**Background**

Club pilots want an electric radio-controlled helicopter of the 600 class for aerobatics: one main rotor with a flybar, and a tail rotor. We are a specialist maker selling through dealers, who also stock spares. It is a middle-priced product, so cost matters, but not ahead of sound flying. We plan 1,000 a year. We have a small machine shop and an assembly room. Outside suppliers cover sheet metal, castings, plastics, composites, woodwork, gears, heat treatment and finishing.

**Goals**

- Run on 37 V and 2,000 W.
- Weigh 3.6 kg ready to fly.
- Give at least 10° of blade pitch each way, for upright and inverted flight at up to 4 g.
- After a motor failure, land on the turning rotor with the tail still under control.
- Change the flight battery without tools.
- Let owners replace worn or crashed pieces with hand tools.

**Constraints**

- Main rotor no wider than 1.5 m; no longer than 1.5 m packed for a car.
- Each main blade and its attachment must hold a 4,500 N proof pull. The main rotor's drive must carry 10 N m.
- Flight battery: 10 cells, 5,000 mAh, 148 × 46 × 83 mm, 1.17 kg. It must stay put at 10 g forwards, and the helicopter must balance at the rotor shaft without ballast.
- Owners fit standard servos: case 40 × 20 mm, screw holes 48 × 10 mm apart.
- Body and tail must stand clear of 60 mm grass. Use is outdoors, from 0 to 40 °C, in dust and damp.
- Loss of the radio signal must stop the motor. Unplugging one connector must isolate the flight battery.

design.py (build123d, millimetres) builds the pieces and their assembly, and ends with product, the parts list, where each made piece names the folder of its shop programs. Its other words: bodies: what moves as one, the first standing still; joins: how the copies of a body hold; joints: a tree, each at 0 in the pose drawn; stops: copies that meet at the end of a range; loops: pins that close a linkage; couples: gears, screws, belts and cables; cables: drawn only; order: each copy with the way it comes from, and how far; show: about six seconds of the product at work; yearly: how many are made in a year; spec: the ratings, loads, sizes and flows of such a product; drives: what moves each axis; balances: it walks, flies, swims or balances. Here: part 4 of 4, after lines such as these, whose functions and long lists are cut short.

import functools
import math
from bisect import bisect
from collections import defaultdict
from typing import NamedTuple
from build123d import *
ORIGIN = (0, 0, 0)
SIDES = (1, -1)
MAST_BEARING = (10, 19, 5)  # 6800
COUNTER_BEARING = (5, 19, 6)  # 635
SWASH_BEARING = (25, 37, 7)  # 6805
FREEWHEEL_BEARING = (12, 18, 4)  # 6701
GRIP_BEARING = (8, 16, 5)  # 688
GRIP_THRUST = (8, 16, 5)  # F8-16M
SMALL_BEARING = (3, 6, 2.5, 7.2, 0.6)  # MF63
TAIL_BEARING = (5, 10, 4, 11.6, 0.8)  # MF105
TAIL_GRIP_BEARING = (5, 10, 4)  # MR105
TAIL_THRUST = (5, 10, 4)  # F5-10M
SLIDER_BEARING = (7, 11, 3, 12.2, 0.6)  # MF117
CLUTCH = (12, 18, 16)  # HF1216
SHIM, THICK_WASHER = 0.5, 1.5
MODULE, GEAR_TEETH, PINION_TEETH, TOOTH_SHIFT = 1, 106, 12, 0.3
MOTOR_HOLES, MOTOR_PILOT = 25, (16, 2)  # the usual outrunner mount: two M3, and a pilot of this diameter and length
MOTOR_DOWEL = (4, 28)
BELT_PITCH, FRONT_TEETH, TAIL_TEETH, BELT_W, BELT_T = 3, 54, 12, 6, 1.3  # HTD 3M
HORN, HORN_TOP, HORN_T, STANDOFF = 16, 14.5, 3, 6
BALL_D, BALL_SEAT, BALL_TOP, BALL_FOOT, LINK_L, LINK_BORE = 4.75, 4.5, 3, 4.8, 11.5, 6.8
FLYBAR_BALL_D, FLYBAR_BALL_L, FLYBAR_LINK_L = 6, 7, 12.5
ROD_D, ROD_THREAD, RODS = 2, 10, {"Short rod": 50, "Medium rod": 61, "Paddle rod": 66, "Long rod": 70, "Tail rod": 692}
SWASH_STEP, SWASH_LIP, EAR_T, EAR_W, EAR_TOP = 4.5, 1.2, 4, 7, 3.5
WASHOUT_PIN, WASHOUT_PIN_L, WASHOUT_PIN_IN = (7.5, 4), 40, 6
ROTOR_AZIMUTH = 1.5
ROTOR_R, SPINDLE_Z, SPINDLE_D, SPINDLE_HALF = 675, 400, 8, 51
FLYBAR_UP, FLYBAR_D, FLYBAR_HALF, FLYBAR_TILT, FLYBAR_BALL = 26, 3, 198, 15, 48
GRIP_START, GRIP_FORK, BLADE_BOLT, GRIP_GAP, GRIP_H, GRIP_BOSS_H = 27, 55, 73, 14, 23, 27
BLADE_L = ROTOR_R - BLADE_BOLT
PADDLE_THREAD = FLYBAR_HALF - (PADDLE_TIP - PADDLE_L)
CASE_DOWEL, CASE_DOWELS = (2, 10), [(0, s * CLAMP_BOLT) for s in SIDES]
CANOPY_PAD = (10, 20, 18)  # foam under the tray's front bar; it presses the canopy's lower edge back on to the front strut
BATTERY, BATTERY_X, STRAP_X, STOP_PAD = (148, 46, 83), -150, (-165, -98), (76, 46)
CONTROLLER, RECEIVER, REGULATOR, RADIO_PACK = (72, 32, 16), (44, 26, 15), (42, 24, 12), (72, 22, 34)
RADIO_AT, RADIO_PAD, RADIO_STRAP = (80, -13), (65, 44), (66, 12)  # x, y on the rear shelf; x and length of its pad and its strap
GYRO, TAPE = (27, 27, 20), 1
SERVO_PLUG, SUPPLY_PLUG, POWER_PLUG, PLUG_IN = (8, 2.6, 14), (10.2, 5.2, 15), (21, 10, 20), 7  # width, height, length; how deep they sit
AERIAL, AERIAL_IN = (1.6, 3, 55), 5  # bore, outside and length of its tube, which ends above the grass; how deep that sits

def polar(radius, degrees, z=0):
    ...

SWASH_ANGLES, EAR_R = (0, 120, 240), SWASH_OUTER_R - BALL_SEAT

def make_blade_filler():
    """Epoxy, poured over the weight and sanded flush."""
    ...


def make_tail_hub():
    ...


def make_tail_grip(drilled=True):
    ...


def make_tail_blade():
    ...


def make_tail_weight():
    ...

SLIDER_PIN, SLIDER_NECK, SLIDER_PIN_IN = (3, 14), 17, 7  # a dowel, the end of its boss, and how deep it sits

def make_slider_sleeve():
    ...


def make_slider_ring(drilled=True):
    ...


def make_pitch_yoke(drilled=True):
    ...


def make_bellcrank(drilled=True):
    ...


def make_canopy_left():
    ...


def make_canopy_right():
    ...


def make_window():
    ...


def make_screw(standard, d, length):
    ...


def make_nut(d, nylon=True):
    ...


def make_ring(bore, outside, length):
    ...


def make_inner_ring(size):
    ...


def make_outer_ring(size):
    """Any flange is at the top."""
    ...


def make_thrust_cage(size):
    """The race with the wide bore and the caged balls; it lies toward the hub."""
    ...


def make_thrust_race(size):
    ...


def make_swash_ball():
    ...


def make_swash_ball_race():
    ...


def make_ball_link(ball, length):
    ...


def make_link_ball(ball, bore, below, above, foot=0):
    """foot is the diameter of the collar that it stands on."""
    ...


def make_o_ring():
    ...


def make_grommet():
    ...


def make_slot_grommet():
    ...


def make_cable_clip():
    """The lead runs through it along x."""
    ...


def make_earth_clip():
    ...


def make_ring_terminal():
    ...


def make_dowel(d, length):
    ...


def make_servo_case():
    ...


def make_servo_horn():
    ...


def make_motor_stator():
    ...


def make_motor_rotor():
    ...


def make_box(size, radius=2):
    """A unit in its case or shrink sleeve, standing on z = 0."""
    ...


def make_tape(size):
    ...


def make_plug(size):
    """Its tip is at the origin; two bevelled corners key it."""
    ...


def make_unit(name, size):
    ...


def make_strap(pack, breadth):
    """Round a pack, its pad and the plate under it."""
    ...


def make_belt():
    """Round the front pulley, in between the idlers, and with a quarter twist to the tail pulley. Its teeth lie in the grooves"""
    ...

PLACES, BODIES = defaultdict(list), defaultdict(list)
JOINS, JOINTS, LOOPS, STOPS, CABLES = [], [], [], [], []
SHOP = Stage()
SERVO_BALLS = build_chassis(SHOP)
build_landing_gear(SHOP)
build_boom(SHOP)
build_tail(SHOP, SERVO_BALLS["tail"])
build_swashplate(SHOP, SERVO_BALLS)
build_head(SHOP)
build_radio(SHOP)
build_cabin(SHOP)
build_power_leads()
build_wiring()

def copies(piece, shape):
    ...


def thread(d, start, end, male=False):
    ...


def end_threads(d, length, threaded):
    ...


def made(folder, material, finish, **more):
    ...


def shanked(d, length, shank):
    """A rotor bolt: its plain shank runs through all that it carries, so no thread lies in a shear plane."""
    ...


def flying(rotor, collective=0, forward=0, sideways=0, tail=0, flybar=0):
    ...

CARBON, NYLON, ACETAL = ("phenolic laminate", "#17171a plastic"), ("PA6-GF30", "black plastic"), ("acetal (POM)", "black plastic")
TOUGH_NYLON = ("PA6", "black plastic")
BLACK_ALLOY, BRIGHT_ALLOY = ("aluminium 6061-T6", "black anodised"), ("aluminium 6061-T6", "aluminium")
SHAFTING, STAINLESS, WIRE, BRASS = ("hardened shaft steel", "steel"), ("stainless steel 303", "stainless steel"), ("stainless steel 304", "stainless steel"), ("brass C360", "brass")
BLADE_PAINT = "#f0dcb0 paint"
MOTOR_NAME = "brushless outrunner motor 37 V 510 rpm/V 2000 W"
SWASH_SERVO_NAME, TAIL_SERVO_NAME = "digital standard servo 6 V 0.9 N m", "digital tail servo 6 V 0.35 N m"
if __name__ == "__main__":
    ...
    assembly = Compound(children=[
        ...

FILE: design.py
        *copies("Tail hub", make_tail_hub()),  # Tail hub
        *copies("Tail grip", make_tail_grip()),  # Tail grip
        *copies("Tail blade", make_tail_blade()),  # Tail blade
        *copies("Tail weight", make_tail_weight()),  # Tail weight
        *copies("Slider sleeve", make_slider_sleeve()),  # Slider sleeve
        *copies("Slider ring", make_slider_ring()),  # Slider ring
        *copies("Pitch yoke", make_pitch_yoke()),  # Pitch yoke
        *copies("Bellcrank", make_bellcrank()),  # Bellcrank
        *copies("Canopy right", make_canopy_right()),  # Canopy right
        *copies("Canopy left", make_canopy_left()),  # Canopy left
        *copies("Window", make_window()),  # Window
        *copies("Motor stator", make_motor_stator()),  # Motor stator
        *copies("Motor rotor", make_motor_rotor()),  # Motor rotor
        *copies("Swash servo", make_servo_case()),  # Swash servo
        *copies("Swash servo horn", make_servo_horn()),  # Swash servo horn
        *copies("Tail servo", make_servo_case()),  # Tail servo
        *copies("Tail servo horn", make_servo_horn()),  # Tail servo horn
        *copies("Flight battery", make_box(BATTERY)),  # Flight battery
        *copies("Controller", make_unit("Controller", CONTROLLER)),  # Controller
        *copies("Radio battery", make_box(RADIO_PACK)),  # Radio battery
        *copies("Regulator", make_unit("Regulator", REGULATOR)),  # Regulator
        *copies("Receiver", make_unit("Receiver", RECEIVER)),  # Receiver
        *copies("Gyro", make_unit("Gyro", GYRO)),  # Gyro
        *copies("Battery pad", make_tape(BATTERY)),  # Battery pad
        *copies("Stop pad", make_tape(STOP_PAD)),  # Stop pad
        *copies("Controller tape", make_tape(CONTROLLER)),  # Controller tape
        *copies("Radio battery tape", make_tape((RADIO_PAD[1], RADIO_PACK[1]))),  # Radio battery tape
        *copies("Regulator tape", make_tape(REGULATOR)),  # Regulator tape
        *copies("Receiver tape", make_tape(RECEIVER)),  # Receiver tape
        *copies("Gyro tape", make_tape(GYRO)),  # Gyro tape
        *copies("Servo plug", make_plug(SERVO_PLUG)),  # Servo plug
        *copies("Supply plug", make_plug(SUPPLY_PLUG)),  # Supply plug
        *copies("Battery plug", make_plug(POWER_PLUG)),  # Battery plug
        *copies("Motor plug", make_plug(POWER_PLUG)),  # Motor plug
        *copies("Battery strap", make_strap(BATTERY, 20)),  # Battery strap
        *copies("Radio strap", make_strap(RADIO_PACK, RADIO_STRAP[1])),  # Radio strap
        *copies("Aerial tube", make_ring(*AERIAL)),  # Aerial tube
        *copies("Blade filler", make_blade_filler()),  # Blade filler
        *copies("Belt", make_belt()),  # Belt
        *copies("Roller clutch", make_ring(*CLUTCH)),  # Roller clutch
        *copies("Freewheel bearing inner ring", make_inner_ring(FREEWHEEL_BEARING)),  # Freewheel bearing inner ring
        *copies("Freewheel bearing outer ring", make_outer_ring(FREEWHEEL_BEARING)),  # Freewheel bearing outer ring
        *copies("Mast bearing inner ring", make_inner_ring(MAST_BEARING)),  # Mast bearing inner ring
        *copies("Mast bearing outer ring", make_outer_ring(MAST_BEARING)),  # Mast bearing outer ring
        *copies("Swash bearing inner ring", make_inner_ring(SWASH_BEARING)),  # Swash bearing inner ring
        *copies("Swash bearing outer ring", make_outer_ring(SWASH_BEARING)),  # Swash bearing outer ring
        *copies("Counter bearing inner ring", make_inner_ring(COUNTER_BEARING)),  # Counter bearing inner ring
        *copies("Counter bearing outer ring", make_outer_ring(COUNTER_BEARING)),  # Counter bearing outer ring
        *copies("Grip bearing inner ring", make_inner_ring(GRIP_BEARING)),  # Grip bearing inner ring
        *copies("Grip bearing outer ring", make_outer_ring(GRIP_BEARING)),  # Grip bearing outer ring
        *copies("Small bearing inner ring", make_inner_ring(SMALL_BEARING)),  # Small bearing inner ring
        *copies("Small bearing outer ring", make_outer_ring(SMALL_BEARING)),  # Small bearing outer ring
        *copies("Tail bearing inner ring", make_inner_ring(TAIL_BEARING)),  # Tail bearing inner ring
        *copies("Tail bearing outer ring", make_outer_ring(TAIL_BEARING)),  # Tail bearing outer ring
        *copies("Tail grip bearing inner ring", make_inner_ring(TAIL_GRIP_BEARING)),  # Tail grip bearing inner ring
        *copies("Tail grip bearing outer ring", make_outer_ring(TAIL_GRIP_BEARING)),  # Tail grip bearing outer ring
        *copies("Slider bearing inner ring", make_inner_ring(SLIDER_BEARING)),  # Slider bearing inner ring
        *copies("Slider bearing outer ring", make_outer_ring(SLIDER_BEARING)),  # Slider bearing outer ring
        *copies("Grip thrust cage", make_thrust_cage(GRIP_THRUST)),  # Grip thrust cage

        *copies("Grip thrust race", make_thrust_race(GRIP_THRUST)),  # Grip thrust race
        *copies("Tail thrust cage", make_thrust_cage(TAIL_THRUST)),  # Tail thrust cage
        *copies("Tail thrust race", make_thrust_race(TAIL_THRUST)),  # Tail thrust race
        *copies("Swash ball", make_swash_ball()),  # Swash ball
        *copies("Swash ball race", make_swash_ball_race()),  # Swash ball race
        *copies("Ball link", make_ball_link(BALL_D, LINK_L)),  # Ball link
        *copies("Link ball", make_link_ball(BALL_D, 2.1, BALL_SEAT, BALL_TOP, BALL_FOOT)),  # Link ball
        *copies("Flybar link", make_ball_link(FLYBAR_BALL_D, FLYBAR_LINK_L)),  # Flybar link
        *copies("Flybar ball", make_link_ball(FLYBAR_BALL_D, FLYBAR_D + 0.05, FLYBAR_BALL_L / 2, FLYBAR_BALL_L / 2)),  # Flybar ball
        *copies("O-ring", make_o_ring()),  # O-ring
        *copies("Grommet", make_grommet()),  # Grommet
        *copies("Canopy pad", make_box(CANOPY_PAD, 0)),  # Canopy pad
        *copies("Slot grommet", make_slot_grommet()),  # Slot grommet
        *copies("Cable clip", make_cable_clip()),  # Cable clip
        *copies("Earth clip", make_earth_clip()),  # Earth clip
        *copies("Ring terminal", make_ring_terminal()),  # Ring terminal
        *copies("Shim", make_ring(3.05, 4.5, SHIM)),  # Shim
        *copies("Tail shim", make_ring(5.05, 6.6, SHIM)),  # Tail shim
        *copies("Washer M3", make_ring(3.2, 7, 0.5)),  # Washer M3
        *copies("Thick washer M4", make_ring(4.3, 10, THICK_WASHER)),  # Thick washer M4
        *copies("Spring pin", make_ring(1.2, 2.04, 10)),  # Spring pin
        *copies("Dowel 2x10", make_dowel(*CASE_DOWEL)),  # Dowel 2x10
        *copies("Dowel 2x40", make_dowel(2, WASHOUT_PIN_L)),  # Dowel 2x40
        *copies("Dowel 3x14", make_dowel(*SLIDER_PIN)),  # Dowel 3x14
        *copies("Dowel 4x28", make_dowel(*MOTOR_DOWEL)),  # Dowel 4x28
        *copies("Nut M2", make_nut(2, nylon=False)),  # Nut M2
        *copies("Nut M2.5", make_nut(2.5, nylon=False)),  # Nut M2.5
        *copies("Locknut M3", make_nut(3)),  # Locknut M3
        *copies("Locknut M4", make_nut(4)),  # Locknut M4
        *copies("Button screw M3x8", make_screw("ISO7380", 3, 8)),  # Button screw M3x8
        *copies("Countersunk screw M3x8", make_screw("ISO10642", 3, 8)),  # Countersunk screw M3x8
        *copies("Screw M2x10", make_screw("ISO4762", 2, 10)),  # Screw M2x10
        *copies("Screw M2x12", make_screw("ISO4762", 2, 12)),  # Screw M2x12
        *copies("Screw M2x25", make_screw("ISO4762", 2, 25)),  # Screw M2x25
        *copies("Screw M2.5x8", make_screw("ISO4762", 2.5, 8)),  # Screw M2.5x8
        *copies("Screw M2.5x14", make_screw("ISO4762", 2.5, 14)),  # Screw M2.5x14
        *copies("Screw M3x6", make_screw("ISO4762", 3, 6)),  # Screw M3x6
        *copies("Screw M3x8", make_screw("ISO4762", 3, 8)),  # Screw M3x8
        *copies("Screw M3x10", make_screw("ISO4762", 3, 10)),  # Screw M3x10
        *copies("Screw M3x12", make_screw("ISO4762", 3, 12)),  # Screw M3x12
        *copies("Screw M3x14", make_screw("ISO4762", 3, 14)),  # Screw M3x14
        *copies("Screw M3x16", make_screw("ISO4762", 3, 16)),  # Screw M3x16
        *copies("Screw M3x25", make_screw("ISO4762", 3, 25)),  # Screw M3x25
        *copies("Screw M3x30", make_screw("ISO4762", 3, 30)),  # Screw M3x30
        *copies("Screw M3x40", make_screw("ISO4762", 3, 40)),  # Screw M3x40
        *copies("Screw M3x60", make_screw("ISO4762", 3, 60)),  # Screw M3x60
        *copies("Screw M4x10", make_screw("ISO4762", 4, 10)),  # Screw M4x10
        *copies("Screw M4x35", make_screw("ISO4762", 4, 35)),  # Screw M4x35
        *copies("Set screw M3x3", make_screw("ISO4026", 3, 3)),  # Set screw M3x3
        *copies("Set screw M3x4", make_screw("ISO4026", 3, 4)),  # Set screw M3x4
        *copies("Set screw M3x6", make_screw("ISO4026", 3, 6)),  # Set screw M3x6
        *copies("Stud M2x10", make_screw("ROD", 2, 10)),  # Stud M2x10
        *copies("Stud M2x14", make_screw("ROD", 2, 14)),  # Stud M2x14
        *copies("Stud M2x22", make_screw("ROD", 2, 22)),  # Stud M2x22
    ])

product = {
    "name": "Electric RC helicopter with flybar, 600 class",
    "yearly": 1000,
    "pieces": {
        "Side frame": made("side_frame", *CARBON),
        "Battery tray": made("battery_tray", *CARBON),
        "Shelf": made("shelf", *CARBON),
        "Horizontal fin": made("horizontal_fin", *CARBON),
        "Vertical fin": made("vertical_fin", *CARBON),
        "Boom strut": made("boom_strut", *CARBON),
        "Cross bar": made("cross_bar", *BLACK_ALLOY),
        "Bearing block": made("bearing_block", *BLACK_ALLOY),
        "Motor plate": made("motor_plate", *BLACK_ALLOY),
        "Frame spacer": made("frame_spacer", *BLACK_ALLOY),
        "Servo standoff": made("servo_standoff", *BLACK_ALLOY),
        "Canopy post": made("canopy_post", *BLACK_ALLOY),
        "Skid strut": made("skid_strut", *TOUGH_NYLON),
        "Skid": made("skid", "aluminium 6061-T4", "black anodised"),
        "Skid cap": made("skid_cap", *TOUGH_NYLON),
        "Skid plug": made("skid_plug", *TOUGH_NYLON),
        "Mast": made("mast", *SHAFTING),
        "Mast collar": made("mast_collar", *BRIGHT_ALLOY),
        "Freewheel sleeve": made("freewheel_sleeve", "bearing steel 100Cr6", "steel"),
        "Freewheel hub": made("freewheel_hub", *BRIGHT_ALLOY),
        "Main gear": made("main_gear", "acetal (POM)", "white plastic"),
        "Pinion": made("pinion", "case-hardening steel 16MnCr5", "blackened steel"),
        "Front pulley": made("front_pulley", *BLACK_ALLOY),
        "Idler": made("idler", *ACETAL),
        "Idler spacer": made("idler_spacer", *BRASS),
        "Swash inner ring": made("swash_inner_ring", *BRIGHT_ALLOY),
        "Swash sleeve": made("swash_sleeve", "phosphor bronze", "bronze"),
        "Swash outer ring": made("swash_outer_ring", *BLACK_ALLOY, threads=[thread(2, polar(EAR_R, a), polar(EAR_R - EAR_T, a)) for a in SWASH_ANGLES]),
        "Guide roller": made("guide_roller", *BRASS),
        "Swash guide": made("swash_guide", *NYLON),
        "Washout base": made("washout_base", *NYLON),
        "Washout arm": made("washout_arm", *NYLON),
        "Link eye": made("link_eye", *NYLON),
        "Link bush": made("link_bush", *BRASS),
        "Rotor hub": made("rotor_hub", "aluminium 7075-T6", "black anodised"),
        "Spindle": made("spindle", *SHAFTING),
        "Damper spacer": made("damper_spacer", *BLACK_ALLOY),
        "Thrust spacer": made("thrust_spacer", *SHAFTING),
        "Main grip": made("main_grip", *BLACK_ALLOY),
        "Main blade": made("main_blade", "maple", BLADE_PAINT),
        "Blade rear": made("blade_rear", "cedar", BLADE_PAINT),
        "Blade weight": made("blade_weight", *BRASS),
        "Root plate": made("root_plate", "aluminium 6061-T6", BLADE_PAINT),
        "Blade bush": made("blade_bush", *BRASS),
        "Mixing lever": made("mixing_lever", *NYLON),
        "Seesaw": made("seesaw", *BLACK_ALLOY),
        "Control arm": made("control_arm", *BLACK_ALLOY),
        "Flybar spacer": made("flybar_spacer", *BLACK_ALLOY),
        "Flybar collar": made("flybar_collar", *BRIGHT_ALLOY),
        "Flybar": made("flybar", "spring steel", "steel", threads=end_threads(FLYBAR_D, 2 * FLYBAR_HALF, PADDLE_THREAD + 2)),
        "Paddle": made("paddle", "PA6", "#30353d plastic", threads=[thread(FLYBAR_D, ORIGIN, (PADDLE_THREAD + 1, 0, 0))]),
        "Head button": made("head_button", "PA6", "#30353d plastic"),
        "Short rod": made("short_rod", *WIRE, threads=end_threads(ROD_D, RODS["Short rod"], ROD_THREAD)),
        "Medium rod": made("medium_rod", *WIRE, threads=end_threads(ROD_D, RODS["Medium rod"], ROD_THREAD)),
        "Paddle rod": made("paddle_rod", *WIRE, threads=end_threads(ROD_D, RODS["Paddle rod"], ROD_THREAD)),
        "Long rod": made("long_rod", *WIRE, threads=end_threads(ROD_D, RODS["Long rod"], ROD_THREAD)),
        "Tail rod": made("tail_rod", *WIRE, threads=end_threads(ROD_D, RODS["Tail rod"], ROD_THREAD)),
        "Boom": made("boom", "aluminium 6063-T6", "black anodised"),
        "Boom clamp": made("boom_clamp", *NYLON),
        "Fin clamp": made("fin_clamp", *NYLON),
        "Gyro mount": made("gyro_mount", *NYLON),
        "Rod guide": made("rod_guide", *NYLON),
        "Strut end": made("strut_end", *NYLON),
        "Tail case left": made("tail_case_left", *NYLON),
        "Tail case right": made("tail_case_right", *NYLON),
        "Tail shaft": made("tail_shaft", *SHAFTING),
        "Tail pulley": made("tail_pulley", *ACETAL),
        "Tail pulley flange": made("tail_pulley_flange", *BRIGHT_ALLOY),
        "Tail hub": made("tail_hub", *STAINLESS),
        "Tail grip": made("tail_grip", *NYLON),
        "Tail blade": made("tail_blade", "PA6-GF30", "#c4bca6 plastic"),
        "Tail weight": made("tail_weight", *BRASS),
        "Slider sleeve": made("slider_sleeve", *BRASS),
        "Slider ring": made("slider_ring", *NYLON),
        "Pitch yoke": made("pitch_yoke", *NYLON),
        "Bellcrank": made("bellcrank", *NYLON),
        "Canopy right": made("canopy_right", "ABS", "#e0b010 plastic", flexible=True),
        "Canopy left": made("canopy_left", "ABS", "#e0b010 plastic", flexible=True),
        "Window": made("window", "PETG", "#4a3626 plastic", flexible=True),
        "Motor stator": {"bought": MOTOR_NAME, "grams": 175, "finish": "dark grey paint", "threads": [thread(3, (0, s * MOTOR_HOLES / 2, 0), (0, s * MOTOR_HOLES / 2, 7)) for s in SIDES]},
        "Motor rotor": {"bought": MOTOR_NAME, "grams": 135, "finish": "#a82820 paint"},
        "Swash servo": {"bought": SWASH_SERVO_NAME, "grams": 48, "finish": "black plastic"},
        "Swash servo horn": {"bought": SWASH_SERVO_NAME, "grams": 3, "finish": "black plastic", "threads": [thread(2, (HORN, 0, HORN_TOP), (HORN, 0, HORN_TOP - HORN_T))]},
        "Tail servo": {"bought": TAIL_SERVO_NAME, "grams": 45, "finish": "black plastic"},
        "Tail servo horn": {"bought": TAIL_SERVO_NAME, "grams": 3, "finish": "black plastic", "threads": [thread(2, (HORN, 0, HORN_TOP), (HORN, 0, HORN_TOP - HORN_T))]},
        "Flight battery": {"bought": "lithium-polymer pack 10S 37 V 5000 mAh 25C with balance socket", "grams": 1170, "finish": "#23304a plastic"},
        "Controller": {"bought": "brushless speed controller 12S 80 A, opto-coupled, with governor, current limit, thermal and low-voltage cut-out", "grams": 100, "finish": "#a82820 plastic"},
        "Radio battery": {"bought": "lithium-polymer pack 2S 7.4 V 2200 mAh 20C with balance socket", "grams": 105, "finish": "#23304a plastic"},
        "Regulator": {"bought": "switching voltage regulator 5.8 V 10 A, 15 A peak, with switch and 15 A fuse", "grams": 28, "finish": "#1d3c5c plastic"},
        "Receiver": {"bought": "2.4 GHz radio receiver, 6 channels, with failsafe, 50 mm aerial and a 15 A supply socket", "grams": 20, "finish": "#6e2a24 plastic"},
        "Gyro": {"bought": "heading-hold gyro 6 V", "grams": 27, "finish": "black plastic"},
        "Battery pad": {"bought": "self-adhesive anti-slip foam 1 mm", "finish": "black foam", "material": "foam"},
        "Stop pad": {"bought": "self-adhesive anti-slip foam 1 mm", "finish": "black foam", "material": "foam"},
        "Controller tape": {"bought": "double-sided foam tape 1 mm", "finish": "black foam", "material": "foam"},
        "Radio battery tape": {"bought": "self-adhesive anti-slip foam 1 mm", "finish": "black foam", "material": "foam"},
        "Regulator tape": {"bought": "double-sided foam tape 1 mm", "finish": "black foam", "material": "foam"},
        "Receiver tape": {"bought": "double-sided foam tape 1 mm", "finish": "black foam", "material": "foam"},
        "Gyro tape": {"bought": "double-sided foam tape 1 mm", "finish": "black foam", "material": "foam"},
        "Servo plug": {"bought": "keyed servo plug, 3 poles, 3 A", "grams": 0.4, "finish": "black plastic", "material": "PA6"},
        "Supply plug": {"bought": "polarised plug XT30, 15 A, 30 A peak", "grams": 1, "finish": "#d8b020 plastic", "material": "PA6"},
        "Battery plug": {"bought": "polarised plug XT90, 90 A", "grams": 7, "finish": "#d8b020 plastic", "material": "PA6"},
        "Motor plug": {"bought": "keyed motor plug, 3 poles, 80 A", "grams": 7, "finish": "black plastic", "material": "PA6"},
        "Battery strap": {"bought": "hook-and-loop strap 20 mm", "grams": 5, "finish": "black fabric", "material": "fabric"},
        "Radio strap": {"bought": "hook-and-loop strap 12 mm", "grams": 2, "finish": "black fabric", "material": "fabric"},
        "Aerial tube": {"bought": "aerial tube 3 x 1.6", "finish": "black plastic", "material": "PA6"},
        "Blade filler": {"bought": "epoxy resin, poured", "finish": BLADE_PAINT, "material": "resin"},
        "Belt": {"bought": "toothed belt HTD 3M, 6 mm wide, 583 teeth", "grams": 24, "finish": "black rubber", "material": "rubber"},
        "Roller clutch": {"bought": "drawn-cup roller clutch HF1216", "grams": 11, "finish": "steel"},
        "Freewheel bearing inner ring": {"bought": "ball bearing 6701ZZ 12x18x4", "grams": 1.2, "finish": "steel"},
        "Freewheel bearing outer ring": {"bought": "ball bearing 6701ZZ 12x18x4", "grams": 1.9, "finish": "steel"},
        "Mast bearing inner ring": {"bought": "BEARING 6800", "grams": 2, "finish": "steel"},
        "Mast bearing outer ring": {"bought": "BEARING 6800", "grams": 3.6, "finish": "steel"},
        "Swash bearing inner ring": {"bought": "BEARING 6805", "grams": 8, "finish": "steel"},
        "Swash bearing outer ring": {"bought": "BEARING 6805", "grams": 14, "finish": "steel"},
        "Counter bearing inner ring": {"bought": "ball bearing 635ZZ 5x19x6", "grams": 2.5, "finish": "steel"},
        "Counter bearing outer ring": {"bought": "ball bearing 635ZZ 5x19x6", "grams": 6, "finish": "steel"},
        "Grip bearing inner ring": {"bought": "BEARING 688", "grams": 1.3, "finish": "steel"},
        "Grip bearing outer ring": {"bought": "BEARING 688", "grams": 2.7, "finish": "steel"},
        "Small bearing inner ring": {"bought": "flanged ball bearing MF63ZZ 3x6x2.5", "finish": "steel"},
        "Small bearing outer ring": {"bought": "flanged ball bearing MF63ZZ 3x6x2.5", "finish": "steel"},
        "Tail bearing inner ring": {"bought": "flanged ball bearing MF105ZZ 5x10x4", "grams": 0.4, "finish": "steel"},
        "Tail bearing outer ring": {"bought": "flanged ball bearing MF105ZZ 5x10x4", "grams": 1, "finish": "steel"},
        "Tail grip bearing inner ring": {"bought": "ball bearing MR105ZZ 5x10x4", "grams": 0.4, "finish": "steel"},
        "Tail grip bearing outer ring": {"bought": "ball bearing MR105ZZ 5x10x4", "grams": 0.9, "finish": "steel"},
        "Slider bearing inner ring": {"bought": "flanged ball bearing MF117ZZ 7x11x3", "grams": 0.3, "finish": "steel"},
        "Slider bearing outer ring": {"bought": "flanged ball bearing MF117ZZ 7x11x3", "grams": 0.5, "finish": "steel"},
        "Grip thrust cage": {"bought": "thrust ball bearing F8-16M 8x16x5", "grams": 2.4, "finish": "steel"},
        "Grip thrust race": {"bought": "thrust ball bearing F8-16M 8x16x5", "grams": 1.5, "finish": "steel"},
        "Tail thrust cage": {"bought": "thrust ball bearing F5-10M 5x10x4", "grams": 0.8, "finish": "steel"},
        "Tail thrust race": {"bought": "thrust ball bearing F5-10M 5x10x4", "grams": 0.4, "finish": "steel"},
        "Swash ball": {"bought": "spherical plain bearing GE12C", "finish": "steel"},
        "Swash ball race": {"bought": "spherical plain bearing GE12C", "finish": "steel"},
        "Ball link": {"bought": "ball link M2 with drilled 4.75 mm ball on a collar", "finish": "black plastic", "material": "PA6", "threads": [thread(2, (LINK_L, 0, 0), (LINK_L - LINK_BORE, 0, 0))]},
        "Link ball": {"bought": "ball link M2 with drilled 4.75 mm ball on a collar", "finish": "steel"},
        "Flybar link": {"bought": "ball link M2 with drilled 6 mm ball", "finish": "black plastic", "material": "PA6", "threads": [thread(2, (FLYBAR_LINK_L, 0, 0), (FLYBAR_LINK_L - LINK_BORE, 0, 0))]},
        "Flybar ball": {"bought": "ball link M2 with drilled 6 mm ball", "finish": "steel"},
        "O-ring": {"bought": "ORING 8x3", "finish": "black rubber", "material": "rubber"},
        "Grommet": {"bought": "rubber grommet 4 x 7", "finish": "black rubber", "material": "rubber"},
        "Canopy pad": {"bought": "self-adhesive foam pad 10 x 20 x 18", "finish": "black foam", "material": "foam"},
        "Slot grommet": {"bought": "oval rubber grommet for a 24 x 9 slot in 2 mm plate", "finish": "black rubber", "material": "rubber"},
        "Cable clip": {"bought": "self-adhesive cable clip 6 mm", "finish": "black plastic", "material": "PA6"},
        "Earth clip": {"bought": "stainless ear clamp 25 mm", "finish": "stainless steel", "material": "stainless steel 304"},
        "Ring terminal": {"bought": "crimp ring terminal M3", "finish": "steel", "material": "copper"},
        "Shim": {"bought": "shim washer 3 x 4.5 x 0.5", "finish": "steel"},
        "Tail shim": {"bought": "shim washer 5 x 6.6 x 0.5", "finish": "steel"},
        "Washer M3": {"bought": "ISO7089 M3"},
        "Thick washer M4": {"bought": "hardened washer 4.3 x 10 x 1.5", "finish": "steel"},
        "Spring pin": {"bought": "slotted spring pin ISO 8752 2 x 10", "finish": "blackened steel"},
        "Dowel 2x10": {"bought": "ISO2338 2x10"},
        "Dowel 2x40": {"bought": "ISO2338 2x40"},
        "Dowel 3x14": {"bought": "ISO2338 3x14"},
        "Dowel 4x28": {"bought": "ISO2338 4x28"},
        "Nut M2": {"bought": "ISO4032 M2"},
        "Nut M2.5": {"bought": "ISO4032 M2.5"},
        "Locknut M3": {"bought": "ISO10511 M3"},
        "Locknut M4": {"bought": "ISO10511 M4"},
        "Button screw M3x8": {"bought": "ISO7380 M3x8", "finish": "blackened steel"},
        "Countersunk screw M3x8": {"bought": "ISO10642 M3x8", "finish": "blackened steel"},
        "Screw M2x10": {"bought": "ISO4762 M2x10", "finish": "blackened steel"},
        "Screw M2x12": {"bought": "ISO4762 M2x12", "finish": "blackened steel"},
        "Screw M2x25": {"bought": "ISO4762 M2x25", "finish": "blackened steel"},
        "Screw M2.5x8": {"bought": "ISO4762 M2.5x8", "finish": "blackened steel"},
        "Screw M2.5x14": {"bought": "ISO4762 M2.5x14", "finish": "blackened steel"},
        "Screw M3x6": {"bought": "ISO4762 M3x6", "finish": "blackened steel"},
        "Screw M3x8": {"bought": "ISO4762 M3x8", "finish": "blackened steel"},
        "Screw M3x10": {"bought": "ISO4762 M3x10", "finish": "blackened steel"},
        "Screw M3x12": {"bought": "ISO4762 M3x12", "finish": "blackened steel"},
        "Screw M3x14": {"bought": "ISO4762 M3x14", "finish": "blackened steel"},
        "Screw M3x16": {"bought": "ISO4762 M3x16", "finish": "blackened steel"},
        "Screw M3x25": shanked(3, 25, 17),
        "Screw M3x30": shanked(3, 30, 22),
        "Screw M3x40": {"bought": "ISO4762 M3x40", "finish": "blackened steel"},
        "Screw M3x60": {"bought": "ISO4762 M3x60", "finish": "blackened steel"},
        "Screw M4x10": {"bought": "ISO4762 M4x10", "finish": "blackened steel"},
        "Screw M4x35": shanked(4, 35, 26),
        "Set screw M3x3": {"bought": "ISO4026 M3x3", "finish": "blackened steel"},
        "Set screw M3x4": {"bought": "ISO4026 M3x4", "finish": "blackened steel"},
        "Set screw M3x6": {"bought": "ISO4026 M3x6", "finish": "blackened steel"},
        "Stud M2x10": {"bought": "ROD M2x10"},
        "Stud M2x14": {"bought": "ROD M2x14"},
        "Stud M2x22": {"bought": "ROD M2x22"},
    },
    "bodies": dict(BODIES),
    "joins": JOINS,
    "joints": JOINTS,
    "loops": LOOPS,
    "stops": STOPS,
    "couples": [
        {"follows": "motor", "drive": "main rotor", "ratio": -GEAR_TEETH / PINION_TEETH, "between": ["Pinion-1", "Main gear-1"]},
        {"follows": "tail rotor", "drive": "main rotor", "ratio": FRONT_TEETH / TAIL_TEETH, "between": ["Tail pulley-1", "Front pulley-1"], "belt": "Belt-1"},
        *[{"follows": name, "drive": "main rotor", "between": [f"Idler-{k}", "Front pulley-1"], "belt": "Belt-1", "crossed": True}
          for k, name in enumerate(("right idler", "left idler"), 1)],
    ],
    "drives": [
        {"joint": "main rotor", "by": ["Motor stator-1", "Motor rotor-1"], "rated": 6, "peak": 10, "speed": 9600},
        *[{"joint": name, "by": [f"Swash servo-{k}", f"Swash servo horn-{k}"], "rated": 0.45, "peak": 0.9, "speed": 400}
          for k, name in enumerate(("right servo", "rear servo", "left servo"), 1)],
        {"joint": "tail servo", "by": ["Tail servo-1", "Tail servo horn-1"], "rated": 0.18, "peak": 0.35, "speed": 750},
    ],
    "balances": True,
    # Rails
    #   37 V, 80 A peak: flight battery, two 6 mm2 leads in silicone-coated glass sleeves, XT90 plug (the isolator), controller. As usual in flight it has no fuse:
    #     the controller limits the current, cuts out at 3.3 V a cell and governs the rotor at 1600 rpm
    #   7.4 V, 8 A peak: radio battery, two 1 mm2 leads, XT30 plug, regulator with the radio's switch and 15 A fuse
    #   5.8 V, 8.7 A with all servos stalled: regulator (10 A, 15 A peak), two 1 mm2 leads, XT30 plug, receiver; each three-core lead and its 3 A plug feed one servo
    # Loads and inputs
    #   motor, 65 A peak: the controller's three phases, three 4 mm2 leads; it reads the speed from the windings, and has no brake
    #   controller's throttle input: receiver channel 1; the transmitter's switch and the failsafe cut the motor through it
    #   right, left and rear servo, 2.2 A each at stall: channels 2, 3 and 4
    #   gyro, 0.1 A: channels 5 (rudder) and 6 (gain); tail servo, 1.9 A at stall: the gyro's socket; receiver, 0.1 A
    "cables": CABLES,
    "order": SHOP.steps,
    "show": [
        flying(rotor=144, collective=29, forward=16, tail=29, flybar=12),
        flying(rotor=288, collective=29, sideways=18, flybar=-12),
        flying(rotor=432, collective=-29, forward=-16, tail=-19, flybar=12),
        flying(rotor=576, collective=-29, sideways=-18, flybar=-12),
        flying(rotor=720),
    ],
    "spec": {
        "grams": 3600,
        "volts": 37,
        "watts": 2000,
        "loads": [{"on": "Main grip-1", "newtons": 4500, "way": SHOP.way(polar(1, ROTOR_AZIMUTH)), "at": SHOP.point(polar(BLADE_BOLT, ROTOR_AZIMUTH, SPINDLE_Z))},
                  {"on": "Main blade-1", "newtons": 4500, "way": SHOP.way(polar(1, ROTOR_AZIMUTH)), "at": SHOP.point(polar(BLADE_BOLT + BLADE_L / 2, ROTOR_AZIMUTH, SPINDLE_Z))},
                  {"joint": "main rotor", "newton_metres": 10}],
    },
}
